Hi, small fabrication shops keep asking us to take over their repeat MAG welding: frames, brackets, tank parts. I'd like you to design a six-axis arc welding robot on a pedestal, plus a tilt-and-turn positioner with its control cabinet, sold as one set. We'd build about 60 sets a year. It's a mid-price product: solid, but not the premium end. Our robot controller and the welding power source exist already and stand apart.

The arm takes 6 kg at the flange (ISO 9409-1-40-4-M6) and another 10 kg of wire-feeding gear on the upper arm. The wrist centre must get at least 1.25 m from the swivel axis, and the swivel must turn at least 150° each way. The three big axes should reach 130°/s, and it should repeat within 0.1 mm. It welds with 1.2 mm wire at 350 A, 60% duty, so expect spatter and dust. It bolts to floor anchors that customers already have: four M16 on a 300 mm square. Keep the arm under 175 kg for the shop hoist and the whole set under 750 kg for the tail lift.

The positioner has to handle 500 kg with its centre of gravity 150 mm off the turning axis and 200 mm above the table. Table at least 750 mm across, for M16 clamps, and no higher than 950 mm when level. It tilts from level through at least 120°, a quarter turn of tilt in 35 s or less. It turns without end, one turn in 35 s or less. Its feet should fit 1.1 by 0.8 m of floor. The cabinet stays under 1.4 m high, so people can see over it. Supply is three-phase 200 V. An emergency stop on the cabinet or on the robot must stop both, and one person with both hands full must be able to load the table safely.

The designer's answer:

**What the loads come to**

- Arm stretched out: 6 kg at 1.34 m from the shoulder is 79 N m. The 10 kg at the elbow adds 57 N m.
- Table tilt: the load's centre lies 344 mm above and 150 mm beside the tilt axis, a lever of 375 mm. 4,900 N × 0.375 m = 1,840 N m.
- Table turn, with the table upright: 4,900 N × 0.15 m = 735 N m.
- Welding current: 350 A × √0.6 = 271 A of continuous heating.

**Arm and table: the decisions**

1. **Three separate units.** A common floor frame would keep arm and table aligned. But two 2.2 m lengths of 150 × 100 × 8 tube weigh about 130 kg and take the estimated 660 kg past the 750 kg limit. Separate units are anchored instead.

2. **Arm lengths.** The shoulder lies 160 mm out from the swivel axis, the lower arm is 580 mm, and the elbow has a 125 mm offset and 650 mm to the wrist. That gives 160 + 580 + 662 = 1,402 mm. The 300 mm pedestal puts the shoulder 730 mm up, close to the table's tilt axis at 710 mm.

3. **Elbow motor at the shoulder.** At the elbow, its 5 kg would cost the shoulder 28 N m. It sits on the shoulder axis and drives through a 15 mm toothed belt inside the lower arm. At peak the belt pulls 410 / 105 / 0.030 = about 130 N. The price is that the elbow's brake acts through this belt, so a second one is needed past it.

4. **Low-backlash reducers.** A planetary gearbox with 3 arcmin of play at the shoulder moves the flange 1.2 mm, against the 0.1 mm wanted. The big axes get cycloidal reducers and the wrist gets strain-wave ones.

| Axis | Needs | Continuous / peak |
|---|---|---|
| Swivel | about 55 kg m² to accelerate, estimated | 260 / 780 N m, so about 14 rad/s² |
| Shoulder | about 410 N m outstretched, with estimated link masses | 410 / 1,030 N m |
| Elbow | about 110 N m, estimated | 143 / 410 N m |
| Roll, bend | 59 N × 0.20 m = 12 N m, all 6 kg at the torch clamp | 18 / 54 and 16 / 34 N m |
| Twist | 59 N × 0.115 m = 6.8 N m | 11 / 33 N m |
| Table tilt | 1,840 N m, plus 100 for the 76 kg faceplate | 2,000 / 3,000 N m |
| Table turn | 735 N m | 750 / 1,100 N m |

5. **Cast aluminium links on an iron base.** Turret, lower arm, elbow housing, forearm and wrist are A356, because each of them loads the drives before it. The same castings in iron would weigh about 2.7 times as much. The base stands still, so it is iron.

6. **Shoulder joint held by friction.** Six M12 screws at 55 kN on an 80 mm circle hold 6 × 55,000 × 0.15 × 0.04 = 1,980 N m. Under each head the pressure is about 495 MPa, too much for cast aluminium, so a hard steel ring spreads it. A 10 mm dowel backs up the friction in an emergency stop.

7. **Swivel stop inside the base.** A buffered 22 mm post runs in a groove under the turret and meets its ends at 171.2°, just past the working ±170°. In a runaway the post bends and is renewed.

8. **Slim wrist.** The twist motor lies in line behind the wrist, under a cast horn, so this axis needs neither belt nor bevel gears.

9. **Table between two side plates.** On one 12 mm plate alone, 4,900 N at 0.46 m would bend its 409 mm width to 230 MPa, practically the yield of S235. Two plates carry the load in their own plane. Spherical bearings at the trunnions align themselves, so the frame needs no boring after welding.

10. **Toothed sector for the tilt.** A gearbox straight on the trunnion would have to give 2,000 N m. A sector of a 112-tooth gear with an 18-tooth pinion cuts that to 321 N m. The tooth force is 2,000 / 0.28 = 7.1 kN, or about 115 MPa in a module 5 tooth 40 mm wide. The teeth lie open, and spatter rolled into the mesh would wear them, so a wire brush on each side of the pinion sweeps the 11 mm deep gaps first. Both are screwed on through the side plate.

11. **Table.** The 830 mm faceplate is 19 mm thick, with six 18 mm slots for M16 clamps. Its gear is dished under a closed hood, which leaves 17 mm under the slots for clamp heads.

12. **Welding current kept out of the bearings.** A brush bored to the 55 mm spindle bears on 18 cm², so it carries 15 A/cm². Feeder, torch, brush and return socket are insulated from what holds them.

13. **Cabinet and stops.** The cabinet's emergency stop is in series with the robot's. It opens two contactors in series, closes the brakes and opens the robot's stop circuit. A key selects Auto, Teach or Load. In Load the robot is held stopped and a three-position foot switch frees the table, so both hands can hold the work. In Auto a gate switch guards the cell, but fence, gate and switch aren't in the set: who supplies them is still to be asked of the buyer.

**Bought parts**

Servo motors with brakes and absolute encoders, reducers, bearings, seals, belts, worm gear motors, wire feeder, shock sensor, contact tip, gas nozzle, wire brushes, floor cable ramp, switchgear and connectors.

**Making 60 sets a year**

- Links and base: sand cast with cores, then milled. Shapes need draft, and stock on machined faces.
- Shafts, sleeves, pins and caps: turned; bearing and seal seats on the main shafts are ground.
- Gears: turned and hobbed from 42CrMo4. The sector is C45, hobbed on its trunnion bore.
- Positioner frame: laser-cut S235, welded. Plates stay flat or have one bend.
- Faceplate: plasma cut, stress relieved, levelled, and ground from 20 mm plate.
- Cabinet: 2 mm sheet, cut, bent and welded.

**Cables and hoses**

- The harness rises through a 48 mm bore in the swivel, loops behind the shoulder and enters the lower arm.
- The wrist's leads wear first, so they are a harness of their own, plugged in behind the tail cover.
- The torch cable hangs in a rubber sling, through which it slides.
- The positioner's cables lie on the floor in conduits, outside the swing of the cabinet door. Someone carrying work to the table can't see them, so four 1 m lengths of rubber cable ramp come with the set, enough for the cables' 4 m outside the cabinet. They are laid over the cables wherever people walk, and their channel, 65 × 25 mm, takes all three conduits. The foot switch's 3 m cable still needs a ramp of its own.

**Assembly and service**

1. Weld and paint the pedestal, frame, head and cabinet.
2. With the turret upside down, fit the swivel reducer, the base with its stop post, and the cable tube. Turn it over and add the motor.
3. Lower the arm between the cheeks and bolt it to the shoulder reducer.
4. Fit elbow, belt, forearm, wrist, feeder and torch. Draw in both harnesses, then close the covers.
5. Bolt the finished arm to the pedestal.
6. Build the turning drive into the head, fit the wire brushes beside the tilt pinion, hang the head in the frame, set the tilt mesh by sliding the drive in its slots, then fit the faceplate.
7. Equip the cabinet, hang its door, lay the cables, zero the arm's axes with a two-pin gauge, set its tool limit, and test every stop.
8. Once arm and table are anchored at the customer's, measure where the middle of the tilt axis lies from the arm, set the forbidden zone about it and try it at low speed.

**Verdict on each target**

- Volume of 60: processes suit it. Mid price: not costed; parts and hours are to be priced before release.
- Reach: met, 1,402 mm against 1,250. Swivel: met, ±170° against ±150°.
- 6 kg and 10 kg: the peak torque moves them, but holding them fully outstretched takes all of the shoulder's continuous rating, even before the second brakes of elbow and wrist add their weight. So the shoulder needs a motor and reducer with more continuous torque, or lighter links. Long holds are to be tested with those brakes fitted.
- 130°/s: met, with top speeds of 150, 160 and 170°/s.
- Repeat within 0.1 mm: to be tested. Play in the swivel's gears alone gives 0.12 / 70 / 32.5 × 1,502 = 0.08 mm at the flange, so the play of all axes is to be summed first.
- Tool flange and floor anchors: met, four M6 on a 40 mm circle and four 18 mm holes on a 300 mm square.
- Mass: arm 155 kg against 175 and set 660 kg against 750, 20 kg of it floor ramp, both estimates to be weighed.
- 350 A at 60%: the torch cable's fittings, brush and return socket are rated for it; temperatures to be tested. 1.2 mm wire: met, with rolls and tip for that size.
- Spatter and dust: the arm's reducers are sealed and the turning gear is hooded, but the tilt sector's teeth lie open. Wire brushes on both sides of the pinion sweep the gaps between the teeth before they mesh. The teeth's wear is to be tested; whether the brushes also shift fused spatter belongs in that test.
- 500 kg: to be tested at full load. Before friction, to which the sector's brushes add, the continuous torque leaves only about 3% in hand on tilt and 2% on turn. That friction is to be worked out first; if it takes more, the drive needs a larger motor.
- Table: met, 830 mm across (at least 750) and 854 mm high when level (at most 950).
- Tilt: met, 135° (at least 120°), with 90° in 30 s (at most 35). Turn: met, endless, 30 s a turn (at most 35).
- Feet: met, 970 × 720 mm on 1,100 × 800. Cabinet: met, 1,244 mm over its lifting eyes, under 1,400.
- Three-phase 200 V: met, about 4 A on the cabinet's 6 A breaker.
- Shared emergency stop and hands-free loading: wired in; stopping times to be tested. Safe loading: missed, as long as a broken elbow belt lets the forearm drop, or a broken wrist belt the torch.

**Weak spots**

- If the elbow belt breaks, the forearm drops. That I can't accept: no arm may be sold until the elbow has a second, spring-applied brake past the belt, and a sensor there that closes it as soon as the belt breaks. On the reducer's input shaft, 110 / 105 = about 1.05 N m holds the forearm. Still to be worked out are the torque that also catches it once it falls, the brake's room under the elbow cap, and the wiring of brake and sensor. The model still lacks both, and the floor ramp.
- If the belt of the wrist's bend breaks, the torch swings down. Before release that axis too needs a brake past its belt, and a sensor that closes it as soon as the belt breaks.
- With the torch fitted, its bracket can meet the forearm beyond about 115° of wrist bend, and the cable can be caught from about 100°. A tool limit in the controller therefore stops the bend at 95° either way.
- Folded far forward, the lower arm can meet the tilted table, whose rim stays within 439 mm of the middle of the tilt axis. The controller therefore has a forbidden zone for the lower arm there, a ball of 480 mm radius about that point. It is set on site, since it depends on where the two are anchored.
- The encoders' backup cell has to be changed about every three years.

design.py (build123d, millimetres) builds the pieces and their assembly, and ends with product, the parts list, where each made piece names the folder of its shop programs. Its other words: bodies: what moves as one, the first standing still; joins: how the copies of a body hold; joints: a tree, each at 0 in the pose drawn; stops: copies that meet at the end of a range; loops: pins that close a linkage; couples: gears, screws, belts and cables; followers: pushed along until they touch; cables: drawn only; order: each copy with the way it comes from, and how far; show: about six seconds of the product at work; stands: false if it is held, hung or bolted down; mounted: what a wall, door or bench holds; carries: the load of its use; yearly: how many are made in a year; spec: the ratings, loads, sizes and flows of such a product; drives: what moves each axis; tools: tool points with their payload; harnesses: wires and cables with their ends, holds and runs, cut to length. Part 1 of 7:

FILE: design.py
"""Six-axis arc welding robot on a pedestal, with a tilt-and-turn positioner and its control cabinet."""
import math
from collections import namedtuple
from functools import cache

from build123d import *


Screws = namedtuple("Screws", "points m length")
Turned = namedtuple("Turned", "start outside inside", defaults=[()])  # steps are (diameter, up to z) or (diameter, up to z, end diameter)
Servo = namedtuple("Servo", "frame length spigot flange screws shaft shaft_length watts kg")
Reducer = namedtuple("Reducer", "output body flange front thick length bore rear case_screws output_screws")
Bearing = namedtuple("Bearing", "bore outside width")
Gear = namedtuple("Gear", "module teeth")
Pulley = namedtuple("Pulley", "pitch teeth belt bore hub screw flanges", defaults=[2])
ORing = namedtuple("ORing", "bore cord")
Worm = namedtuple("Worm", "centres radius width spigot shaft shaft_length screws motor")  # motor: diameter, length with brake and encoder
Dowels = namedtuple("Dowels", "points d length")


def circle(pcd, count, start=0):
    return tuple(polar(pcd / 2, start + k * 360 / count) for k in range(count))


def polar(r, angle):
    return r * math.cos(math.radians(angle)), r * math.sin(math.radians(angle))


def grid(w, h):
    return tuple((i * w / 2, j * h / 2) for i in (-1, 1) for j in (-1, 1))


# Standards
PITCH = {3: 0.5, 4: 0.7, 5: 0.8, 6: 1, 8: 1.25, 10: 1.5, 12: 1.75, 16: 2, 18: 1, 20: 1.5, 22: 1, 24: 1.5, 25: 1.5, 31.75: 1.41, 60: 2}
CLEARANCE = {3: 3.4, 4: 4.5, 5: 5.5, 6: 6.6, 8: 9, 10: 11, 12: 13.5, 16: 18}
CAP_HEAD = {3: (5.5, 2.5), 4: (7, 3), 5: (8.5, 4), 6: (10, 5), 8: (13, 6), 10: (16, 8), 12: (18, 10), 16: (24, 14)}  # ISO 4762: head, key
NUT = {6: (10, 5.2), 10: (16, 8.4), 12: (18, 10.8)}  # ISO 4032: across flats, height
WASHER, MID_WASHER, BIG_WASHER = (Turned(0, [(d, t)], [(hole, t)]) for d, hole, t in ((12, 6.4, 1.6), (16, 8.4, 1.6), (24, 13, 2.5)))  # ISO 7089 M6, M8 and M12
SUNK_HEAD = 2.24  # ISO 10642, in diameters
KEY = {15: (5, 2.3), 16: (5, 2.3), 30: (8, 3.3), 35: (10, 3.3)}  # DIN 6885 by shaft: width, depth in the hub
SLIP, PRESS, SEAT, FLAT = 0.04, 0.04, 0.011, 1  # play of a pilot, interference of a press fit and of a k5 or m5 bearing seat, depth of a shaft's flat
WIDE_SLIP, N7 = 0.12, 0.02  # play of a milled pilot over 100 across, interference of a bearing in its housing
BONDED = 0.02  # play of a seat that takes retaining compound
CLOSURE = 0.02  # play of a bearing's seat in a sleeve, which closes as the sleeve is pressed in
SQUEEZED, CORNER = 0.8, 1.4  # in cords: depth of an O-ring's recess, side of its seat in a pilot's corner
DRAFT, BACKLASH = 1.5, 0.06  # degrees; modules in a pair of gears, half of it off each

ROBOT_AT, ROBOT_HEADING = (622, 290), -132
SHOULDER_OUT, SHOULDER_UP, LOWER_ARM, ELBOW_OFFSET, FOREARM_REACH, FLANGE_OUT = 160, 430, 580, 125, 650, 100
ARM_RISE, FOREARM_RISE, WRIST_BEND = 134, 16, 89
POSITIONER_AT, POSITIONER_HEADING, TRUNNION, TILT, TURN = (-622, 396), -45, (555, 710), 58, -11
TILT_RANGE, TILT_OVERRUN = 135, 2.5  # between the limit switches, and from each to its hard stop
GAUGE_HOLE, GAUGE_PITCH = (4, 6), 30  # diameter and depth of the reamed holes by which each axis is zeroed
CABINET_AT, CABINET_HEADING = (-1360, 1000), 42

# Motors, reducers, bearings, gears and belts
BIG_FLANGE = Screws(circle(100, 4, 45), 6, 20)
J1_MOTOR = Servo(90, 180, 70, 10, BIG_FLANGE, 16, 42, 800, 5.6)
J2_MOTOR = Servo(90, 190, 70, 10, BIG_FLANGE, 16, 42, 1000, 6.4)
J3_MOTOR = Servo(90, 185, 70, 10, BIG_FLANGE, 16, 42, 500, 5.0)
SLIM_MOTOR = Servo(40, 108, 30, 5, Screws(circle(46, 2, 135), 4, 12), 8, 25, 150, 0.8)
SHORT_MOTOR = Servo(60, 88, 50, 6, Screws(circle(70, 4, 45), 4, 10), 8, 20, 150, 1.0)
J1_REDUCER = Reducer(140, 176, 222, 44, 24, 76, 70, 8, Screws(circle(200, 8, 22.5), 10, 40), Screws(circle(112, 8, 22.5), 10, 35))
J2_REDUCER = Reducer(128, 160, 190, 41, 18, 64, 26, 8, Screws(circle(175, 12, 15), 8, 45), Screws(circle(80, 6), 12, 40))
J3_REDUCER = Reducer(100, 122, 145, 16, 16, 64, 26, 8, Screws(circle(134, 12, 15), 6, 30), Screws(circle(66, 6), 10, 30))
J4_REDUCER = Reducer(60, 70, 90, 13, 7, 46, 26, 26, Screws(circle(80, 8, 22.5), 4, 16), Screws(circle(44, 6), 5, 20))
WRIST_REDUCER = Reducer(44, 56, 72, 15, 4, 21, 14, 8, Screws(circle(64, 8, 22.5), 3, 10), Screws(circle(35, 4, 15) + circle(35, 4, -15), 4, 12))
CENTRE_BEARING, HUB_BEARING, SHAFT_BEARING, ELBOW_BEARING = Bearing(65, 85, 10), Bearing(100, 125, 13), Bearing(12, 28, 8), Bearing(40, 68, 15)
WRIST_BEARING, SPINDLE_BEARING, TRUNNION_BEARING = Bearing(45, 58, 7), Bearing(60, 95, 23), Bearing(45, 68, 25)
J5_TIP_BEARING, J5_CAP_BEARING, J6_BEARING, TRUNNION_BALL = Bearing(5, 11, 4), Bearing(8, 14, 4), Bearing(10, 22, 6), (60, 32)  # the ball: diameter, width
TUBE_SEAL, INPUT_SEAL, SHAFT_SEAL, UPPER_SEAL, LOWER_SEAL = Bearing(55, 72, 8), Bearing(26, 42, 8), Bearing(12, 24, 7), Bearing(72, 95, 10), Bearing(55, 100, 10)
J1_CASE_RING, J1_FACE_RING, J1_MOTOR_RING, TUBE_RING = ORing(176, 2), ORing(78, 2), ORing(72, 1.5), ORing(55, 2)
J2_CASE_RING, J2_FACE_RING, J3_CASE_RING, SLEEVE_RING, NECK_RING = ORing(160, 1.5), ORing(46, 2), ORing(122, 1.5), ORing(37, 2), ORing(10, 2)
J1_WHEEL, J1_PINION, J4_WHEEL, J4_PINION = Gear(2, 70), Gear(2, 19), Gear(1, 42), Gear(1, 26)
SECTOR, TILT_PINION, TABLE_GEAR, TURN_PINION = Gear(5, 112), Gear(5, 18), Gear(4, 84), Gear(4, 20)
J3_MOTOR_PULLEY, J3_PULLEY, J5_MOTOR_PULLEY, J5_PULLEY = Pulley(5, 36, 15, 15, 8, 5), Pulley(5, 38, 15, 15, 0, 0, 1), Pulley(3, 20, 6, 8, 5, 3), Pulley(3, 32, 6, 8, 0, 3)
TILT_DRIVE = Worm(90, 88, 130, 110, 35, 74, Screws(circle(140, 4, 45), 10, 30), (124, 260))  # IEC 63 motor
TURN_DRIVE = Worm(63, 68, 120, 95, 30, 44, Screws(circle(116, 8, 215)[:6], 8, 25), (124, 255))  # IEC 63 motor; the six of its eight holes that a key reaches beside the table gear
MOTOR_DEPTH = 80  # the motor's axis behind the gear unit's flange
J2_DRAW_BOLT, J3_DRAW_BOLT, SHAFT_TAP = Screws(((0, 0),), 5, 45), Screws(((0, 0),), 5, 40), 15  # each draws an input gear onto the end of its shaft, which is tapped so deep
J2_GEAR_END, BOLT_SEAL = -8, Turned(0, [(9, 1)], [(5.2, 1)])  # behind the reducer's output face; a DIN 7603 ring under the bolt keeps the grease out of the keyway

# Pedestal and base; z from the arm's mounting face
PEDESTAL_HEIGHT, PEDESTAL_D, PEDESTAL_WALL = 300, 320, 8
FLOOR_PLATE, FLOOR_PLATE_T, ANCHORS, ANCHOR_HOLE = 350, 15, grid(300, 300), 18
TOP_RING_T, TOP_RING_BORE, FACED_PLATE = 22, 220, 25  # the ring is faced from 25 mm plate
BASE_BOLTS, BOLT_POCKET = Screws(circle(280, 4, 45), 16, 80), 42
BASE_DOWELS = Dowels(circle(288, 2, 52.5), 8, 24)  # one of them lies in a slot
BASE_R, BASE_STEP, BASE_NECK_R, BASE_TOP, BASE_WALL = 162, 62, 157, 198, 11
DECK_UNDER, DECK_SEAT, DRAINS = 112, 132, Screws(circle(250, 4, 20) + circle(250, 4, 70), 6, 0)
SCALE_R, SCALE_Z, SCALE_GAP, SCALE_T = 153, 171, 28, 1
REAR_FACE, REAR_BOSS, REAR_TOP = -186, 140, 190
SOCKET_Z, SOCKET_WINDOW, SOCKET_PLATE, SOCKET_PLATE_SCREWS = 56, (104, 70), (126, 92), Screws(grid(112, 78), 5, 12)
POWER_AT, SIGNAL_AT, GAS_INLET, SOCKET_HOLES = (-22.5, 0), (31.5, -10), (31, 23), (53, 32, 12.4)
POWER_SOCKET, POWER_FLANGE, POWER_SCREWS = Turned(-16, [(52, 0), (57, 22)], [(0, 6), (50, 22)]), (63.5, 3.2), Screws(grid(49.2, 49.2), 4, 8)  # MS3102, shell size 36
SIGNAL_SOCKET, SOCKET_NUT = Turned(-20, [(31.75, 0), (42, 4), (32, 22)], [(0, 6), (27, 22)]), (36.5, 5)  # MIL-DTL-26482, shell size 20, 1 1/4-18 UNEF
BATTERY_Z, BATTERY_POCKET, BATTERY_COVER, BATTERY_COVER_SCREWS = 140, (96, 50, 30), (126, 66), Screws(grid(112, 50), 4, 10)
BOARD, BOARD_SCREWS, STANDOFF = (88, 42, 1.6), Screws(grid(78, 32), 3, 8), (4.2, 8)
CELL_PEGS = ((23.2, 3), (-23.2, 15))
COVER_T, GLAND_HEIGHT, PLUG_HEIGHT, PLUG_REACH = 2, 20, 44, 34
BIG_CLAMP, MID_CLAMP, HOSE_CLAMP, SMALL_CLAMP, LEAD_CLAMP = (16, 24), (12, 24), (8, 16), (8, 10), (5, 10)  # bore, height
CLAMP_BRACKET, BRACKET_SCREW = (13, 11, 24), Screws(((0, 0),), 5, 10)  # width; the clamp's distance from the wall, and the screw's from the clamp
CABLE_TUBE, TUBE_SCREWS = Turned(-6, [(88, 0), (55, 158)], [(54, -2, 48), (48, 154), (48, 158, 52)]), Screws(circle(74, 4), 5, 16)
STOP_R, STOP_BOSS, STOP_GROOVE = 130, (36, 70, 172), (9.5, 31, 22)  # depth, width and top; start in degrees, width and depth. The ends of the groove in the turret meet the buffer at 171.2 degrees each way
STOP_POST, BUFFER = Turned(-44, [(22 - BONDED, 48)]), Turned(30, [(28, 48)], [(22 + 0.1, 48)])  # in a runaway the post bends, and is renewed

# Turret
SKIRT_R, SKIRT_Z, TURRET_DECK, GEAR_ROOM = 154, 200, 270, (152, 241)
TURRET_ROWS = [(215, -125, 138, -125, 138, 115), (270, -120, 160, -122, 150, 105), (325, -70, 208, -98, 162, 75), (380, 8, 248, -66, 165, 36), (430, 56, 264, -54, 165, 16)]  # z, x0, x1, y0, y1, corner
CHEEK_R, CHEEKS, CHANNEL, MOTOR_BAY = 113, (-62, 172), (-14, 124), 42
CHANNEL_FLOOR = [(-200, 272), (118, 272), (88, 330, 4), (102, 330, 4), (168, 214), (320, 214), (320, 580), (-200, 580)]  # the front wall leans back as far as the lowered arm needs
SKIRT_POCKETS, SKIRT_POCKET = ((12, 95), (110, 205), (220, 348)), (STOP_R, 24, 48)  # from and to in degrees; radius, width, depth
J1_MOTOR_ANGLE, J1_WHEEL_Z, J1_WHEEL_WIDTH, GREASE_PLUGS = 245, 225, 14, Screws(circle(116, 2), 8, 10)
CENTRE_SEAT_Z, CENTRE_RELIEF, TUBE_SEAL_Z = 250, 78, 260  # the shoulders of the centre gear's bearing and of the seal above it
J1_PINION_BLANK, J1_PINION_Z = Turned(0, [(42, 20), (30, 36)], [(16, 36)]), 224
CHEEK_HOLE, CHEEK_HOLE_D = (78, 298), 22
CHEEK_POCKET, CHEEK_POCKET_DEPTH = [(30, 272), (118, 272), (88, 330), (30, 330)], 80
CHEEK_ROOM, CHEEK_ROOM_DEPTH, CHEEK_RING_R = [(30, 272), (134, 272), (170, 316), (170, 368), (30, 368)], (23, 58), 106  # cored out of the far cheek, round the reducer's seat
J2_OUTPUT_Y, CARRIER_SEAT = 9, 161
J2_PLATE, J2_PLUGS = Turned(0, [(190, 12), (150, 24)], [(160 + 2 * CORNER * J2_CASE_RING.cord, CORNER * J2_CASE_RING.cord, 160), (160, 6), (34, 10), (42, 20), (70, 24)]), Screws(circle(124, 2), 8, 10)
CARRIER, CARRIER_SCREWS = Turned(-55, [(100 + SEAT, -41.7), (110 - SLIP, 0), (150, 16)], [(70, 16)]), Screws(circle(132, 6), 8, 30)

# Lower arm; x along it, z to its back
HUB_R, HUB_SIDES, HUB_ROOM = 104, (-11, 121), (78, 28, 103)
ARM_ROWS = [(20, -4, 115, -96, 96, 16), (90, -4, 115, -88, 88, 18), (160, -8, 115, -81, 81, 20), (225, -20, 115, -75, 75, 20), (285, -34, 115, -70, 70, 20), (340, -50, 115, -67, 67, 20),
            (390, -72, 115, -66, 66, 20), (445, -99, 115, -66, 66, 20), (510, -113, 115, -67, 67, 20), (580, -115, 115, -69, 69, 20)]  # x, y0, y1, z0, z1, corner
ARM_WALL, PRONG_R, PRONG_SIDE, PRONG_WALL, FORK_GAP, CROTCH = 9, 76, 121, 70, 59, 465
HUB_WALL_Y, HUB_BEARING_Y, SHAFT_BEARING_Y, J3_OUTPUT_Y, BELT_Y = 26, 106, 18, 56, 92
J2_RING, J3_RING = (105, 54, 5.5), (85, 47, 2)  # hard rings that spread the output screws' preload over the casting; outside, bore, thickness
J2_DOWELS, DOWEL_SLOT, RING_SCREW = Dowels(circle(80, 1, 30), 10, 30), 1, Screws(((0, 0),), 6, 16)  # the pilot centres the arm, so the dowel lies in a radial slot
FOOT_Y, FOOT_WINDOW, FOOT_COVER, FOOT_SPAN = 55, (56, 64), 118, 64  # the cover is rolled to the hub and carries the turret's front up to it: its width, and its span in degrees
FOOT_SCREWS, FOOT_SCREW_ANGLE = Screws(((-45, 0), (45, 0)), 4, 10), 26
CAP_SEAT, CAP_OPENING, CAP, CAP_SCREWS = 116, 86, Turned(-3, [(86 - 0.3, 0), (106, 5), (106, 8, 98)], [(80, 3), (0, 8)]), Screws(circle(95, 4, 45), 3, 10)
J3_SHAFT = Turned(SHAFT_BEARING_Y, [(12 + SEAT, HUB_WALL_Y), (15 - SLIP, 124), (28, 172)], [(0, 132), (16, 172)])
J3_SLEEVE = Turned(44, [(39.9, 48), (SLEEVE_RING.bore, 51), (39.9, 53), (39.9, 55, 40 + PRESS), (40 + PRESS, 70), (46, 74)], [(28 + CLOSURE, 52), (24, 61), (22, 66), (28 + CLOSURE, 74)])
SLEEVE_SEAT, LUG_CAP = 40, (62, 7)
J3_SPINDLE = Turned(22, [(12 - SLIP, 42.9), (11.5, 44), (12 + SEAT, 74), (17, 83), (15 - SLIP, 99.5)])  # with a groove to DIN 471
PULLEY_KEY, PULLEY_KEY_Y, BELT_FLANGE_D, BELT_FLANGE_SCREW = (12, 5, 5), (BELT_Y + 11, BELT_Y), 63, Screws(((0, 0),), 5, 12)  # DIN 6885 A, below and above
ELBOW_AXLE, ELBOW_AXLE_SCREWS = Turned(-31, [(40 - BONDED, -15.7), (50 - SLIP, 0), (82, 8)], [(0, -23), (26, 8)]), Screws(circle(67, 4), 6, 16)
IDLER_X, IDLER_Z, IDLER_SEAT, IDLER_D, IDLER_THROW, IDLER_SWING = 170, 9.5, 112, 28, 6, 50  # takes up 1.3 mm of belt each way
IDLER_PLATE, IDLER_SCREWS = Turned(-10, [(42 - SLIP, 0), (62, 4)]), Screws(circle(52, 2), 4, 10)
ARM_GLAND, FOOT_GLAND = (380, 72, 64), (118, 55, 83)

# Elbow housing; x along the forearm
HOUSING_ROWS = [(-293, 33, 113, -40, 40, 38), (-262, 30, 128, -48, 48, 46), (-203, 40, 150, -53, 53, 50), (-116, 54, 169, -54, 54, 51), (-29, 46, 176, -54, 54, 51), (58, 25, 177, -54, 54, 50),
                (145, 25, 178, -54, 54, 45), (190, 30, 178, -54, 54, 41), (235, 36, 178, -54, 54, 37)]  # x, z0, z1, y0, y1, corner
HOUSING_ROOM = [(-274, 41, 113, -36, 36, 33), (-250, 41, 124, -42, 42, 38), (-203, 49, 141, -44, 44, 40), (-116, 63, 160, -45, 45, 42), (-29, 56, 163, -45, 45, 40), (58, 35, 163, -45, 45, 39),
                (145, 35, 165, -44, 44, 34), (210, 43, 163, -44, 44, 26)]
TOP_PADS = ((-62, 122, 30), (176, 204, 41))  # under the feeder and under the stay: x0, x1, half width
LUG_R, LUG_SIDE, LUG_ROOM, HOUSING_TOP, TAIL_X, NOSE_X, J4_OUTPUT_X = 85, 55, (112, -28), 176, -290, 232, 310
TAIL_Z, TAIL_WINDOW, TAIL_SCREWS, TAIL_SCREW_GRIP = 74, 54, Screws(circle(66, 4, 45), 4, 12), 3
TAIL_CAP = Turned(-3, [(TAIL_WINDOW - 2, 0), (80, 3), (80, 9, 68), (68, 13, 44)], [(46, 7), (0, 13)])
NOSE_Z, NOSE_WINDOW, GEAR_CASE, GEAR_CASE_WALL, GEAR_CASE_SCREWS = 106, (62, 92), (108, 140, 36), 11, Screws(grid(77, 104), 6, 60)
NOSE_DOWELS = Dowels(circle(84, 2), 6, 20)  # one of them lies in a slot
HATCH, HATCH_SEAT, HATCH_WINDOW, HATCH_COVER, HATCH_SCREWS = (148, 102), 52, (88, 54), (118, 72), Screws(grid(102, 32), 4, 8)  # on the far side
TAIL_GLAND = (-205, 50, 98)
LUG_PORT_ANGLES, LUG_PLUG = (235, 305), Screws(((0, 0),), 8, 10)  # grease in and out
J4_WHEEL_X, J4_WHEEL_HUB, J4_WHEEL_SCREWS = 249, 36, Screws(circle(30, 4), 3, 12)
J4_WHEEL_BLANK = Turned(0, [(44, 8), (39, 11)], [(23, 8), (J4_WHEEL_HUB + SLIP / 2, 11)])  # its collar centres it on the wave generator
J4_PINION_BLANK, LINER = Turned(0, [(28, 10), (20, 18)], [(8, 18)]), Turned(-3, [(26, 0), (20.6, 3), (22, 11), (19.5, 88)], [(17, 88)])

# Forearm; x from the roll reducer's output
J5_X = FOREARM_REACH - J4_OUTPUT_X
FOREARM_ROWS = [(-16, -53, 53, -86, 51, 24), (70, -52, 52, -76, 50, 14), (160, -51, 51, -62, 49, 10), (250, -51, 51, -51, 47, 8), (J5_X, -51, 51, -45, 45, 8)]  # x, y0, y1, z0, z1, corner
FOREARM_ROOM = [(12, -38, 38, -76, 44, 12), (83, -38, 38, -67, 43, 10), (153, -38, 38, -56, 42, 10)]
FORK_R, FORK_INSIDE, FORK_SIDE, FORK_ROOT, ROOT_WALL, SEAT_START = 48, 38, 47, 161, 12, 44
J5_MOTOR_X, MOTOR_WINDOW, WIRE_WINDOW_X, WIRE_WINDOW, DRIVER_HOLE = 118, (70, 64), 108, (88, 64), 56
MOTOR_PLATE, MOTOR_PLATE_SCREWS, TENSION_SLOT = (100, 70, 4), Screws(grid(86, 44), 4, 12), 4
SIDE_COVER, SIDE_COVER_EDGE, SIDE_COVER_WALL, SIDE_COVER_BOSS = (44, 24.5), 12, 3.5, 15  # half height, depth
PULLEY_RECESSES, PULLEY_RECESS_DEPTH = ((0, 40), (J5_MOTOR_X - J5_X, 32)), 22  # milled over the two pulleys: x and diameter; from the joint face
SIDE_COVER_SCREWS, SIDE_COVER_GRIP = Screws(tuple((x - J5_X, s * z) for x, z in ((57, 24), (200, 33), (285, 33)) for s in (-1, 1)), 4, 20), 13
J5_BELT_Y, J5_STUB = 63, Turned(28, [(5 - BONDED, 32), (6.6, 34), (8 - BONDED, 53), (9.6, 53.5), (8 - BONDED, 67)])
J5_FLATS, J5_CASE_SCREWS = ((32, 51), (59, 68)), WRIST_REDUCER.case_screws._replace(length=16)  # under the wave generator and the pulley
J5_CAP = Turned(0, [(72, 4), (58, 7.2)], [(56, 2.5), (14 - N7 / 2, 6.5), (12, 7.2)])
WRIST_AXLE, WRIST_AXLE_SCREWS = Turned(-17, [(45 + SEAT, -9.7), (49 - SLIP, 0), (67, 4)], [(37, 1), (37, 4, 43)]), Screws(circle(58, 4, 45), 3, 10)

# Wrist; x toward the flange
WRIST_ROWS = [(-37, -36, 36, -42, 32, 22), (-18, -39, 39, -44, 42, 19), (4, -40, 40, -44, 45, 18), (26, -39, 39, -41, 41, 24), (48, -36.7, 36.7, -37, 37, 33), (70, -36.4, 36.4, -36.5, 36.5, 35)]  # x, y0, y1, z0, z1, corner
WRIST_SIDE, WRIST_SHOULDER, J6_MOTOR_X, MOTOR_RECESS = 37, -34, -32, (41, 41, 3.3)
WRIST_REAR, WRIST_NOSE, J5_OUTPUT_Y, J6_OUTPUT_X, WRIST_ROOM = -42, 67, 32, 86, (53, 25)
WIRE_SLOT = ((-11.5, -25), (13, 20), 40)  # middle, size, depth
HORN_ROWS = [(-31, -43, 36, -36.5, 36.5, 23), (-46, -42, 31, -33, 33, 22), (-68, -40.3, 27.5, -29, 29, 22), (-100, -37.2, 27, -26.5, 26.5, 23), (-128, -34.5, 26, -26, 26, 24), (-142, -32, 24.5, -25, 25, 23),
             (-154, -27, 13, -18, 18, 16.5), (-162, -19, -3, -7, 7, 6.5)]  # as slim as the motor under it allows
HORN_ROOM = [(-31, -26.5, 26.5, -36.5, 25, 13), (-46, -26.5, 26.5, -36.5, 24.5, 13), (-68, -24.8, 24.8, -36, 23.5, 18), (-100, -23, 23, -33.5, 23, 19.5), (-128, -22.5, 22.5, -31, 22.5, 20.5),
             (-141, -21.5, 21.5, -28.5, 21.2, 19.7), (-152, -14.5, 14.5, -24, 10, 13), (-157, -6, 6, -18, -3, 5.5)]
HORN_SPIGOT, HORN_Z, HORN_PLAY, HORN_SCREWS, HORN_SCREW_X, HORN_SCREW_GRIP = (58, 66, 17), -5.5, 0.1, Screws(((0, 0),), 3, 8), -38.5, 2.5
J6_SLEEVE = Turned(30, [(29.9, 33), (29.9, 35, 30 + PRESS), (30 + PRESS, 61), (35, 64)], [(22 + CLOSURE, 36), (19.5, 49), (22 + CLOSURE, 57), (24, 64)])
J6_SEAT = J6_BEARING.bore + 0.01  # k5
J6_SHAFT = Turned(2, [(8 - BONDED, 9), (10 - SLIP, 28.9), (9.6, 30), (J6_SEAT, 55), (12, 65), (8 - BONDED, 82.5)])  # with a groove to DIN 471
J6_FLATS, J6_END_SCREW, J6_WASHER = ((1, 8.5), (67, 83.5)), Screws(((0, 0),), 3, 8), Turned(0, [(11, 0.8)], [(3.7, 0.8)])  # under the coupling and the wave generator; ISO 7093
COUPLING, COUPLING_TENON = (20, 7, 9), (5, 3.5)  # Oldham: diameter, length of a hub, room between the hubs; width and height
TOOL_FLANGE = Turned(-16, [(54, -6), (50, 0)], [(44, -14), (14, -12), (0, -5), (25, 0)])  # ISO 9409-1-40-4-M6
TOOL_SCREWS, TOOL_PIN, FLANGE_SCREWS = Screws(circle(40, 4, 45), 6, 16), (20, 0), Screws(circle(35, 4, 15)[1:] + circle(35, 4, -15)[1:], 4, 12)

# Torch; z from the flange, y toward the torch
SENSOR, SENSOR_SCREWS, TORCH_OFFSET = Turned(0, [(62, 8), (74, 38), (66, 45), (58, 55)]), Screws(circle(42, 4), 5, 30), 115
BRACKET_T, BRACKET_R, CLAMP_R, CLAMP_SLIT, CLAMP_SCREW = 20, 32, 25, 2, Screws(((0, 0),), 6, 30)
TORCH_BODY = Turned(20, [(24, 52), (27.9, 160)], [(13, 30), (9, 124.4), (14, 126), (16 + SLIP, 160)])
TORCH_SLEEVE = Turned(45, [(35.9, 75), (40, 81), (36, 128), (44, 166)], [(28, 160), (18.5, 166)])  # the insulating housing
TORCH_SEAT, TORCH_FLAT = 36, 16.5  # the bracket's bore, and the flat in it that clocks the torch
NECK_D, NECK_WALL, NECK_START, NECK_STRAIGHT, NECK_BEND, NECK_R, NECK_END = 16, 3, 126, 62, 34, 60, 56
NECK_COVER, NECK_FLAT, NECK_SCREWS = 1.2, (4, 29), Screws(((0, -7), (0, 7)), 6, 10)  # two screws on a flat clock the neck, and let it be changed
DIFFUSER, GAS_PORT = Turned(-12, [(20, 3), (16.6, 6), (18, 14), (16, 28)], [(16.1, 0), (12, 20), (6, 28)]), (3, 17)  # diameter, height
INSULATOR = Turned(-15, [(25, -8), (23, 14)], [(20.4, 3), (18, 14)])
NOZZLE = Turned(-8, [(25, 34), (25, 56, 19)], [(23, 14), (21, 34), (21, 46, 16), (16, 56)])
TIP = Turned(21, [(6, 28), (8, 46), (8, 54, 5)], [(1.3, 54)])
WIRE_D, NECK_LINER = 1.2, (4, 1.6)
TORCH_BOOT, FEEDER_BOOT = Turned(10, [(26, 25, 36), (36, 45)], [(5, 19.5, 13), (24, 45)]), Turned(0, [(58, 40), (58, 130, 26)], [(24, 20.5), (9, 130, 7)])
WELD_AMPS, WELD_STRANDS = 271, 2  # 350 A at 60% duty, on two ropes of 25 mm2
TORCH_LINER = Turned(24, [(4, 40), (8, 50), (4, 240)], [(1.6, 240)])  # its nipple, with an O-ring, shuts the gas off from the rolls

# Wire feeder and cable stay, on the elbow housing
FEEDER_PLATE_X, FEEDER_PLATE, FEEDER_PLATE_SCREWS = 30, (180, 76, 15), Screws(grid(156, 44), 6, 30)  # insulates the feeder, which is at welding voltage
FEEDER_SCREWS, FEEDER_SCREW_GRIP, FEEDER_COUNTERBORE, FEEDER_RISE, WIRE_Z = Screws(grid(56, 56), 6, 14), 4.5, 13, 12, 240
FEED_ROLL, PRESSURE_ROLLER, WIRE_GROOVE, WIRE_PROUD = (40, 12), (30, 10), (1.7, 1.5), 0.3  # diameter, width; the 60 degree groove's width and depth
FEEDER_GEAR_CASE = [(-40, -4, 10), (-24, -44, 16), (24, -46, 16), (30, 52, 16), (-40, 52, 0)]
STAY_FOOT, STAY_D, STAY_THREAD, STAY_R, STAY_LEGS, STAY_BENDS = (190, -28), 12, 28, 30, (40, 390, 145), (38, 42)
FEEDER_MOTOR_SCREWS = Screws(tuple(polar(33, a) for a in (90, 22.5, -45)), 5, 16)
STAY_TIP, SLING_AT, SLING_R = (595, -28, 563), (611, -16, 453), 17  # the torch cable slides in a rubber loop that hangs from the stay
TORCH_ARCH = ((370, 0, 315), (490, 0, 372), (611, 0, 451), (734, 0, 432), (827, 0, 348), (835, 0, 237), (783, 0, 141))

# Positioner; x toward its front
SIDE_Y, PLATE_T, WALL_T = 310, 12, 6
SIDE_OUTLINE = [(10, 12, 0), (850, 12, 0), (850, 42, 0), (497, 236, 90), (428, 360, 160), (418, 456, 20), (645, 686, 45), (602, 782, 55), (10, 695, 0)]  # x, z, corner; the throat leaves 25 mm for a finger at full tilt
FRONT_PAD, REAR_PAD, PAD_Y, CROSS_BAR, LEVELLER = (610, 955), (-15, 150), (282, 360), (665, 755), (908, 12, 55)
PAD_ANCHOR, FRONT_ANCHOR_X, REAR_ANCHOR_Y = 14, 938, 21  # for M12 floor anchors
FRONT_WALL, REAR_WALL, WALL_BEND_R, BRACKET_WEB = [(298, 12), (298, 365), (250, 425)], [(13, 12), (13, 692), (245, 726)], 8, 310
REAR_HATCH_Z, REAR_HATCH, REAR_COVER, REAR_COVER_SCREWS = 395, (410, 510), (464, 564), Screws(grid(440, 540) + ((-220, 0), (220, 0)), 6, 8)
REAR_GLANDS, RETURN_PLACE, RETURN_HOLE = ((200, 90), (140, 90), (80, 90)), (-60, 90), 25.4
RETURN_BUSH, RETURN_SOCKET = Turned(-14, [(25, 0), (40, 26)], [(16, 2), (22, 26)]), Turned(-20, [(16, 2), (22, 24)], [(0, 4), (13, 24)])
FRAME_TIE_AT = ((150, 250, 90), (190, 560, -65))  # x, z, direction
NAME_PLATES = ((142, 592, 120, 60), (412, 622, 96, 66))  # x, z, width, height
TRUNNION_BOSS = Turned(0, [(90, 12), (104, 29)], [(68 - N7, 26), (62, 29)])  # the bearings in the bosses align themselves, so the frame needs no boring once welded
SHIM = Turned(-3, [(55, -2.5)], [(45.1, -2.5)])  # DIN 988
HEAD_END, HEAD_END_T, BEAM, END_PLATE = 267, 40, (200, 120, 10, 20), (224, 144)
TRUNNION_PIN, CAM_SCREW = Turned(-43, [(44 + PRESS, -3), (45 + SEAT, 29.5), (55, 32)]), Screws(((0, 0),), 12, 40)
CAM, SWITCH_ANGLE, SWITCH, SWITCH_SCREWS = (42, 49, 10), 215, (44, 24, 30), Screws(((70, 0), (92, 0)), 4, 70)
CAM_DWELL, CAM_RAMP, CAM_SET, PLUNGER_D, PLUNGER_TRAVEL = 8, 30, 11, 6, 5  # a plunger is 2 mm in at each end of the tilt, and 3 mm at most
PINION_ANGLE, SECTOR_SPAN, TURN_PINION_ANGLE, TURN_SKEW = 195, (183.2, 340.7), -34, 9  # the turn motor lies along the beam, skewed to clear the tilt drive
SECTOR_HOLES = Screws((polar(200, 205), polar(200, 320), (-70, 35), (70, 35)), 6, 0)  # hold the plate while it is bored
TILT_BRACKET_Y, TILT_BRACKET, TILT_OPENING = 243, (16, 345, 520, 688), 116  # x0, x1, z0, z1
TILT_PLATE, TILT_PLATE_AT, MESH_SLOT = (272, 162), (-27, -10), 6  # the drive slides in its slots until the mesh has its backlash
TILT_PLATE_SCREWS = Screws(tuple((x + TILT_PLATE_AT[0], y + TILT_PLATE_AT[1]) for x, y in grid(236, 126)), 12, 25)
TURN_SLOT, TURN_HOLE, TURN_MESH_SET = 2, 10.5, 0.2  # the turn drive slides along its pilot, and is set so far in from the gears' centres, which leaves 0.1 mm of backlash
TONGUE, TILT_STOP_R, TILT_STOP_LOBE, TILT_STOP_PIN = (80, 60), 190, 76, Turned(-38, [(25 + PRESS, 0), (32, 23)])  # two pins in the sector meet the bracket's tongue
PINION_GUARD_X, PINION_GUARD_SCREWS = 275, Screws(((-13, 0), (13, 0)), 5, 10)
PINION_GUARD = [(-85, -6, 4), (23, -6, 4), (23, 14, 4), (-10, 14, 2), (-10, 59, 4), (-85, 59, 4)]
SECTOR_BRUSH, SECTOR_BRUSH_R, SECTOR_BRUSH_ANGLES = (30, 12, 42), (286, 300), (PINION_ANGLE - 11.5, PINION_ANGLE + 11.5)  # the block's depth, thickness and width; radii where the drawn bristles end and start
SECTOR_BRUSH_SCREWS = Screws(((306, 0), (324, 0)), 5, 25)  # about the trunnion, from outside the side plate
GUARD_R, GUARD_T, GUARD_Z, GUARD_HEIGHT, GUARD_PLAY = (178, 74), 4, 61, 45, 0.2  # inside, round the table gear and round its pinion
GUARD_SCREW, GUARD_SCREW_Z, GUARD_SCREW_ANGLES, LID_HOLE = Screws(((0, 0),), 5, 12), 67, (30, 145, 210), 203
TILT_PINION_BLANK, TURN_PINION_BLANK = Turned(0, [(100, 42), (60, 54)], [(35, 54)]), Turned(0, [(88, 24), (54, 38)], [(30, 38)])
CARTRIDGE = Turned(-95, [(115 - SLIP, 60), (160 - SLIP, 72), (115 - SLIP, 82)], [(100, -85), (96, -70), (95 - N7, -47), (84, 46), (95 - N7, 82)])
CARTRIDGE_FLANGE, CARTRIDGE_SCREWS, NIPPLE_Z = 160, Screws(circle(138, 6), 8, 20), -78
SPINDLE = Turned(-142, [(55, -84), (60, -68), (56, -64), (60 + SEAT, -45), (58, 44), (60 + SEAT, 69), (69, 72, 72), (72, 84), (150, 100), (60, 120), (20 - 0.2, 143)])  # a cone leads into the upper seal, whose lip faces out and lets spent grease pass
BRUSH, BRUSH_Y, BRUSH_Z = (40, 40, 51), -80, 40  # width, height, length; bored to the spindle, it bears on 18 cm2
TABLE_GEAR_BLANK = Turned(82, [(344, 104), (200, 125)], [(152, 100), (60 + SLIP, 125)])  # dished, to leave 17 mm under the faceplate for the clamps' heads
FACEPLATE_D, FACEPLATE_T, FACEPLATE_Z, CENTRE_HOLE = 830, 19, 125, 20  # too large for lathe and mill, so ground from levelled 20 mm plate
SLOTS, SLOT_FROM, SLOT_TO, SLOT_W, SLOT_EYE = 6, 142, 368, 18, 32  # for M16 clamps
FACEPLATE_SCREWS = Screws(circle(122, 6), 12, 60)

# Cabinet; x across the door, y into it
CABINET_SIZE, SHEET, BEND_R, LIP, DOOR_DEPTH, DOOR_GAP, DOOR_Z = (730, 290, 1190), 2, 2, 28, 20, 2, 20
SILL, GASKET_IN, GASKET = 45, 8, (14, 21.5, 1.5)  # lip of floor and roof; the hollow gasket's place, width, height and wall
CONTROL_X, CONTROL_Z, CONTROL_HOLE = (312, 385, 458), (1064, 987, 910, 833), 22.3  # IEC 60947-5-1
CONTACT_DEPTH, LATCH_DEPTH, GLAND_HOLE, POST_HOLE = 44, 24.2, 20.4, 12.2
HANDLE_AT, HINGE_Z, HINGE_OUT, EYES = (78, 612), (200, 1000), 7, ((40, 155), (690, 155))
HINGE_KNUCKLE, HINGE_SOCKET = Turned(-40, [(12, 0)], [(7, 0)]), Turned(0, [(12, 40)], [(7.1, 27), (0, 40)])
HINGE_PIN, LATCH_RAMP = Turned(-40, [(7 + PRESS / 2, 25)]), (5, 2)  # the pin is driven up through the knuckle; width and rise of the latch cam's ramps
DOOR_SWING, DOOR_STAY_Z, DOOR_STAY_EYE, DOOR_STAY_POST = 100, 58, (600, 32), (520, 32)  # the stay ends the door's swing; its height, its eye on the door and its pin behind the sill
DOOR_STAY, DOOR_STAY_LUG, DOOR_STAY_PIN = (20, 4, 8.4), (30, 40, 6), Turned(SHEET, [(12, 4, 16), (16, DOOR_STAY_Z), (8, DOOR_STAY_Z + 10)])  # width, thickness, slot; width, length, thickness
SHOULDER_SCREW = Turned(-9, [(6, 0), (8, 5), (13, 8.1)])  # DIN 923
PANEL, PANEL_Y, PANEL_Z, PANEL_SCREWS, PANEL_POST = (620, 900), 268, 640, Screws(grid(580, 860), 6, 10), Turned(0, [(32, 20), (12, 22)], [(6, 12), (0, 22)])
RAIL_Z, RAIL_LENGTH, RAIL_SCREWS = (900, 620), 520, Screws(((-250, 0), (250, 0)), 4, 6)  # EN 60715 top hat 35 x 7.5
CLINCH_NUT, CLINCH_STUD, CLIP_STUD = Turned(-0.9, [(5.4, 0), (7.9, 2)], [(4, 2)]), Turned(0, [(6, 16)]), Turned(0, [(6, 12)])
LOOM_CLIP, SCREEN_CLIP, CLIP_WIDTH, CLIP_REACH = (12, 2.8), (10, 1), 15, 18  # P-clips: bore and band; from the stud to the bore
LOOM_CLIP_AT, SCREEN_CLIP_Z = ((575, 720), (530, 660)), 440  # x and z on the plate and on the door
CABINET_GLANDS, PEDAL_GLAND, PEDAL_AT = ((90, 260), (135, 260), (180, 260), (110, 780)), (60, 50), (-57, 128, 104)  # the pedal's mouth, and its heading
PEDAL_ROWS = [(0, -48, 48, -92, 92, 44), (40, -50, 50, -102, 102, 47), (88, -47, 47, -92, 92, 45), (125, -40, 40, -68, 68, 38), (150, -24, 24, -34, 34, 22)]  # mirrored about the floor
SHELL_TIE_AT = (*((560, z, 0) for k in range(3) for z in (230 + 35 * k, 1010 - 35 * k)), (235, 400, 90), (175, 1130, 0), (105, 260, 90))  # on the back, for the spare cable
CONDUIT_CORNER, CONDUIT_LEG, CONDUIT_PITCH = (1040, -840, 18), 320, 20  # the positioner's three cables lie on the floor in flexible conduits, round the edge of the open door
ISOLATOR_PLACE, ISOLATOR, MODE_PLACE, MODE_SWITCH = (110, 1000), (54, 64, 60), (110, 1120), (48, 48, 84)  # y and z on the right wall, and the body of each switch
WALL_Y, WALL_SOCKET_Z = 235, (950, 1010, 900)  # on the right wall, the robot's two sockets and the gate's
ROBOT_SOCKET, GATE_SOCKET = Turned(-16, [(20, 0), (28, 4), (23, 22)], [(0, 8), (19, 22)]), Turned(-16, [(20, 0), (26, 4), (15, 16)], [(0, 6), (12, 16)])
PANEL_TIE_AT = ((590, 1065, 0), (450, 1065, 0), (420, 450, 90), (480, 280, 0), (480, 320, 0))  # x, z, direction
DOOR_TIE_AT = ((530, 1040, 90), (530, 960, 90), (530, 885, 90), (530, 800, 90))
SWITCHGEAR = {"Breaker": (150, 0, 54, 85, 70), "Contactor": (200, 0, 45, 78, 86), "Second contactor": (250, 0, 45, 78, 86), "Power supply": (335, 0, 40, 90, 100), "Control fuse": (380, 0, 18, 80, 65),
              "PLC": (460, 0, 130, 90, 75), "Safety relay": (550, 0, 45, 76, 111), "Guard relay": (600, 0, 45, 76, 111),
              "Tilt inverter": (150, 1, 72, 142, 130), "Turn inverter": (250, 1, 72, 142, 130), "Earth row": (335, 1, 66, 50, 45), "Terminal row": (475, 1, 174, 50, 45)}  # x, rail, width, height, depth
TERMINALS, TERMINAL_PITCH = 28, 6
DUCT, DUCT_SLOTS, DUCT_SCREWS = (250, 40, 60, 1.5), (12, 25, 12), Screws(((-100, 0), (100, 0)), 4, 8)  # length, width, depth, wall; the slots' width, pitch and foot
DUCT_Z, DUCT_X = (1010, 790), ((225, 80), (500, 645))  # above and below the upper rail; the middle of the two level ducts and the upright one, for mains and for control


# ---------------------------------------------------------------- frames and features

WAYS = {"+X": (1, 0, 0), "-X": (-1, 0, 0), "+Y": (0, 1, 0), "-Y": (0, -1, 0), "+Z": (0, 0, 1), "-Z": (0, 0, -1)}
UP, DOWN, CUT = (Align.CENTER, Align.CENTER, Align.MIN), (Align.CENTER, Align.CENTER, Align.MAX), Mode.SUBTRACT
LEAN, FLIP = math.tan(math.radians(DRAFT)), Rot(180, 0, 0)


def face(way, x=0, y=0, z=0):
    """A place on a face that looks that way."""
    return Plane((x, y, z), x_dir=(0, 1, 0) if way[1] == "X" else (1, 0, 0), z_dir=WAYS[way]).location


def lift(z):
    return Pos(0, 0, z)


def spin(angle):
    return Rot(0, 0, angle)


def seats(screws, at):
    return [at * Pos(x, y) for x, y in screws.points]


def centres(wheel, small):
    return wheel.module * (wheel.teeth + small.teeth) / 2 - TURN_MESH_SET * (wheel is TABLE_GEAR)


PEDESTAL = Pos(*ROBOT_AT) * spin(ROBOT_HEADING)
BASE = TURRET = PEDESTAL * lift(PEDESTAL_HEIGHT)
ARM = TURRET * Pos(SHOULDER_OUT, 0, SHOULDER_UP) * Rot(0, -ARM_RISE, 0)
ELBOW = ARM * Pos(LOWER_ARM, 0, 0) * Rot(0, ARM_RISE - FOREARM_RISE, 0)
FOREARM = ELBOW * Pos(J4_OUTPUT_X, 0, ELBOW_OFFSET)
WRIST = FOREARM * Pos(J5_X, 0, 0) * Rot(0, WRIST_BEND, 0)
TOOL = WRIST * face("+X", FLANGE_OUT)
TORCH = TOOL * Pos(0, TORCH_OFFSET, 0)
NECK_TIP = TORCH * Pos(0, -NECK_R, NECK_START + NECK_STRAIGHT) * Rot(NECK_BEND, 0, 0) * Pos(0, NECK_R, NECK_END)
FEEDER_FOOT = Pos(FEEDER_PLATE_X, 0, HOUSING_TOP + FEEDER_PLATE[2])
WIRE_LINE = Pos(0, 0, WIRE_Z - HOUSING_TOP - FEEDER_PLATE[2]) * Rot(0, -FEEDER_RISE, 0)
FEEDER = ELBOW * FEEDER_FOOT * WIRE_LINE
FRAME = Pos(*POSITIONER_AT) * spin(POSITIONER_HEADING)
HEAD = FRAME * Pos(TRUNNION[0], 0, TRUNNION[1]) * Rot(0, TILT, 0)
TABLE = HEAD * spin(TURN)
CABINET = Pos(*CABINET_AT) * spin(CABINET_HEADING)


def shoulder(way, y):
    return face(way, SHOULDER_OUT, y, SHOULDER_UP)


def trunnion(way, y):
    return face(way, TRUNNION[0], y, TRUNNION[1])


def on_panel(x, z, angle=0):
    """A place on the equipment plate, from the cabinet's x and z."""
    return Pos(x - CABINET_SIZE[0] / 2, z - PANEL_Z, SHEET) * spin(angle)


J1_MOTOR_AT = polar(centres(J1_WHEEL, J1_PINION), J1_MOTOR_ANGLE)
J2_SEAT = J2_OUTPUT_Y - J2_REDUCER.front
J3_SEAT = J3_OUTPUT_Y - J3_REDUCER.front - J3_REDUCER.thick
J4_SEAT = J4_OUTPUT_X - J4_REDUCER.front - J4_REDUCER.thick
IDLER_AT, RING_SCREW_AT = face("+Y", IDLER_X, IDLER_SEAT, IDLER_Z), face("+Y", 0, HUB_WALL_Y, 36)

LUG_PORTS = [face("-Y", y=LUG_ROOM[1] + 9) * spin(a) * face("+X", LUG_R) for a in LUG_PORT_ANGLES]
STOP_POST_AT = Pos(-STOP_R, 0, STOP_BOSS[2])
SOCKET_FACE, BATTERY_FACE = face("-X", REAR_FACE, 0, SOCKET_Z), face("-X", REAR_FACE, 0, BATTERY_Z)
BATTERY_WAY = face("-Z", REAR_FACE + 23, 0, SOCKET_Z + 44)
FOOT_AT, TAIL_AT = face("-X", -HUB_R, FOOT_Y), face("-X", TAIL_X, 0, TAIL_Z)
FOOT_SEATS = [Rot(0, s * FOOT_SCREW_ANGLE, 0) * FOOT_AT for s in (1, -1)]
SIDES = (("+Y", 1), ("-Y", -1))
HATCH_AT = face("-Y", HATCH[0], -HATCH_SEAT, HATCH[1])
TAIL_GLANDS = [face(way, TAIL_GLAND[0], s * TAIL_GLAND[1], TAIL_GLAND[2]) for way, s in SIDES]
CAPS = [face(way, LOWER_ARM, s * CAP_SEAT) for way, s in SIDES]
FORK_FACES = [face(way, J5_X, s * FORK_SIDE) for way, s in SIDES]
HORN_SEATS = [face(way, HORN_SCREW_X, 0, HORN_Z + s * (HORN_SPIGOT[1] / 2 + HORN_SCREW_GRIP)) for way, s in (("+Z", 1), ("-Z", -1))]
TILT_PINION_AT = tuple(a + b for a, b in zip(TRUNNION, polar(centres(SECTOR, TILT_PINION), PINION_ANGLE)))
TURN_PINION_AT = polar(centres(TABLE_GEAR, TURN_PINION), TURN_PINION_ANGLE)
TILT_STOP_GAP = math.degrees(math.asin((TONGUE[1] + TILT_STOP_PIN.outside[-1][0]) / 2 / TILT_STOP_R)) + TILT_OVERRUN
TILT_STOPS = [Pos(*polar(TILT_STOP_R, a), HEAD_END_T) for a in (PINION_ANGLE - TILT_STOP_GAP, PINION_ANGLE + TILT_RANGE + TILT_STOP_GAP)]
GUARDED = [(0, 0, GUARD_R[0]), (*TURN_PINION_AT, GUARD_R[1])]
GUARD_WRAP = math.degrees(math.acos((GUARD_R[0] - GUARD_R[1]) / centres(TABLE_GEAR, TURN_PINION)))
GUARD_SEATS = [Pos(x, y) * spin(a) * face("+X", r + GUARD_T, 0, GUARD_SCREW_Z) for (x, y, r), angles in zip(GUARDED, (GUARD_SCREW_ANGLES, [TURN_PINION_ANGLE])) for a in angles]
GEAR_NIPPLE_AT = spin(TURN_PINION_ANGLE - GUARD_WRAP) * face("+X", GUARD_R[0] + GUARD_T, 130, TABLE_GEAR_BLANK.start + 11)
SPINDLE_NIPPLE_AT = face("-X", -CARTRIDGE.outside[0][0] / 2, 0, NIPPLE_Z)
SWITCH_AT = trunnion("-Y", -SIDE_Y - PLATE_T) * spin(SWITCH_ANGLE)
CLAMP_SEAT = face("+X", 15, TORCH_OFFSET + CLAMP_R + 5, BRACKET_T / 2)
BRUSH_AT, BRUSH_SCREWS = face("-Z", 0, BRUSH_Y, -BEAM[1] / 2), Screws(((-31, 0), (31, 0)), 6, 16)
BRUSH_STUD = lift(BRUSH_Z + BRUSH[1] + 3)
NECK_SEAT = face("-X", FLAT - NECK_D / 2 - NECK_SCREWS.length, 0, NECK_START + sum(NECK_FLAT) / 2)
PINION_GUARD_SEAT = face("+Y", PINION_GUARD_X, TILT_BRACKET[3] + 16, PLATE_T / 2)
GAS_PORTS = [spin(a) * face("+X", DIFFUSER.outside[-1][0] / 2, 0, GAS_PORT[1]) for a in (0, 90, 180, 270)]
SENSOR_SOCKET = face("-X", -44, 0, 24)
ROLL_AT, ROLLER_AT = face("-Y", z=WIRE_D / 2 - WIRE_PROUD - FEED_ROLL[0] / 2), face("-Y", z=(WIRE_D + PRESSURE_ROLLER[0]) / 2)
FEEDER_MOTOR_AT, OUTLET, BOOT_SOCKET = face("-X", -40, 49, 29), face("+X", 70), face("-X", -35, 0, 25)
FEEDER_SOCKET, PRESSURE_PIVOT, VALVE_PORT = face("-Y", -192, -6, 40), face("-Y", -36, 7, 27), face("-Y", 54, -16)
VALVE_INLET = VALVE_PORT * face("-X", -12, -12, 11)
REAR_X = REAR_WALL[0][0] - WALL_T / 2
REAR_HATCH_AT, RETURN_AT = face("-X", REAR_X, 0, REAR_HATCH_Z), face("-X", REAR_X, *RETURN_PLACE)
FRAME_GLANDS = [face("-X", REAR_X, y, z) for y, z in REAR_GLANDS]
SHELL_GLANDS = [face("+X", CABINET_SIZE[0], y, z) for y, z in CABINET_GLANDS] + [face("+Y", PEDAL_GLAND[0], CABINET_SIZE[1], PEDAL_GLAND[1])]
ISOLATOR_AT, MODE_AT, *WALL_SOCKETS = (face("+X", CABINET_SIZE[0], y, z) for y, z in (ISOLATOR_PLACE, MODE_PLACE, *((WALL_Y, z) for z in WALL_SOCKET_Z)))
PANEL_DUCTS = [on_panel(*at) for level, upright in DUCT_X for at in ((level, DUCT_Z[0]), (upright, sum(DUCT_Z) / 2, 90), (level, DUCT_Z[1]))]
PANEL_CLIPS = [on_panel(x, z, 90) * Pos(0, -CLIP_REACH) for x, z in (*((SWITCHGEAR[f"{unit} inverter"][0], SCREEN_CLIP_Z) for unit in ("Tilt", "Turn")), LOOM_CLIP_AT[0])]
DOOR_CLIP = face("+Y", LOOM_CLIP_AT[1][0], SHEET, LOOM_CLIP_AT[1][1]) * spin(90) * Pos(0, -CLIP_REACH)
HINGE_XY, DOOR_EYE = Vector(CABINET_SIZE[0], DOOR_DEPTH) + (HINGE_OUT, HINGE_OUT), Pos(*DOOR_STAY_EYE, DOOR_STAY_Z)
DOOR_STAY_REACH = [(HINGE_XY + (Vector(DOOR_STAY_EYE) - HINGE_XY).rotate(Axis.Z, swing) - DOOR_STAY_POST).length for swing in (0, DOOR_SWING)]
SHELL_HALF = [(LIP, DOOR_DEPTH + DOOR_GAP + SHEET / 2), (SHEET / 2, DOOR_DEPTH + DOOR_GAP + SHEET / 2), (SHEET / 2, CABINET_SIZE[1] - SHEET / 2)]
SHELL_LINE = SHELL_HALF + [(CABINET_SIZE[0] - x, y) for x, y in SHELL_HALF[::-1]]
POST_HOLES = seats(PANEL_SCREWS, face("+Y", CABINET_SIZE[0] / 2, CABINET_SIZE[1], PANEL_Z))
CONTROLS = [face("-Y", x, 0, z) for z in CONTROL_Z for x in CONTROL_X if (x, z) != (CONTROL_X[1], CONTROL_Z[3])]
HANDLE = face("-Y", HANDLE_AT[0], 0, HANDLE_AT[1])
PEDAL, PEDAL_LEAD = Pos(*PEDAL_AT[:2]) * spin(PEDAL_AT[2]), Pos(150, -36, 16) * spin(-35) * face("+X")
# The gauge holes lie in pairs, one on each side of a joint. A gauge with two pins enters a pair when the lower arm stands upright and forearm and wrist lie level, straight ahead.
J2_GAUGE_Y, J4_GAUGE_X, J5_GAUGE_Y, J6_GAUGE_X = CHANNEL[1] + 11, 2, (FORK_INSIDE + FORK_SIDE) / 2, FLANGE_OUT - 10
GAUGE_HOLES = {
    "Base": [face("+X", SCALE_R, 0, SKIRT_Z + 10 - GAUGE_PITCH)],
    "Turret": [face("+X", SKIRT_R, 0, SKIRT_Z + 10), face("+X", SHOULDER_OUT + CHEEK_R - J2_GAUGE_Y * LEAN, J2_GAUGE_Y, SHOULDER_UP)],
    "Lower arm": [face("-Z", 0, J2_GAUGE_Y - GAUGE_PITCH, -HUB_R), face("+Z", LOWER_ARM, -PRONG_WALL, PRONG_R)],
    "Elbow housing": [face("-X", 1 - LUG_R, GAUGE_PITCH - PRONG_WALL)],
    "J4 gear case": [face("+X", GEAR_CASE[0] / 2, 0, J4_OUTPUT_X + J4_GAUGE_X - GAUGE_PITCH - NOSE_X)],
    "Forearm": [face("+Y", J4_GAUGE_X, FOREARM_ROWS[0][2]), face("+Z", J5_X, J5_GAUGE_Y, FORK_R)],
    "Wrist body": [face("+Z", 0, J5_GAUGE_Y - GAUGE_PITCH, WRIST_ROWS[2][4]), face("+Z", J6_GAUGE_X - GAUGE_PITCH, 0, WRIST_ROWS[-1][4])],
    "Tool flange": [face("+Y", 0, TOOL_FLANGE.outside[0][0] / 2, J6_GAUGE_X - FLANGE_OUT)],
}
# Tapped holes for lifting eyes and for the user's cable clamps, each shut by a screw plug: the plug, the hole's depth
SMALL_PLUG, MID_PLUG, BIG_PLUG = (Screws(((0, 0),), m, length) for m, length in ((5, 5), (8, 8), (12, 10)))
SERVICE_HOLES = {
    "Turret": (BIG_PLUG, 17, [spin(s * 70) * face("+X", SKIRT_R - 1, 0, 228) for _, s in SIDES]),
    "Lower arm": (MID_PLUG, 14, [face("-Z", 405, 55, -66)]),
    "Elbow housing": (MID_PLUG, 14, [face(way, 72, s * 54, 78) for way, s in SIDES]),
    "Forearm": (MID_PLUG, 18, [face("-Z", 3, 0, -84), *(face(way, 30, s * 51, -52) for way, s in SIDES)]),
    "Wrist body": (SMALL_PLUG, 9, [face("+Z", *at) for at in ((8, -14, 44), (32, 0, 39))]),
}
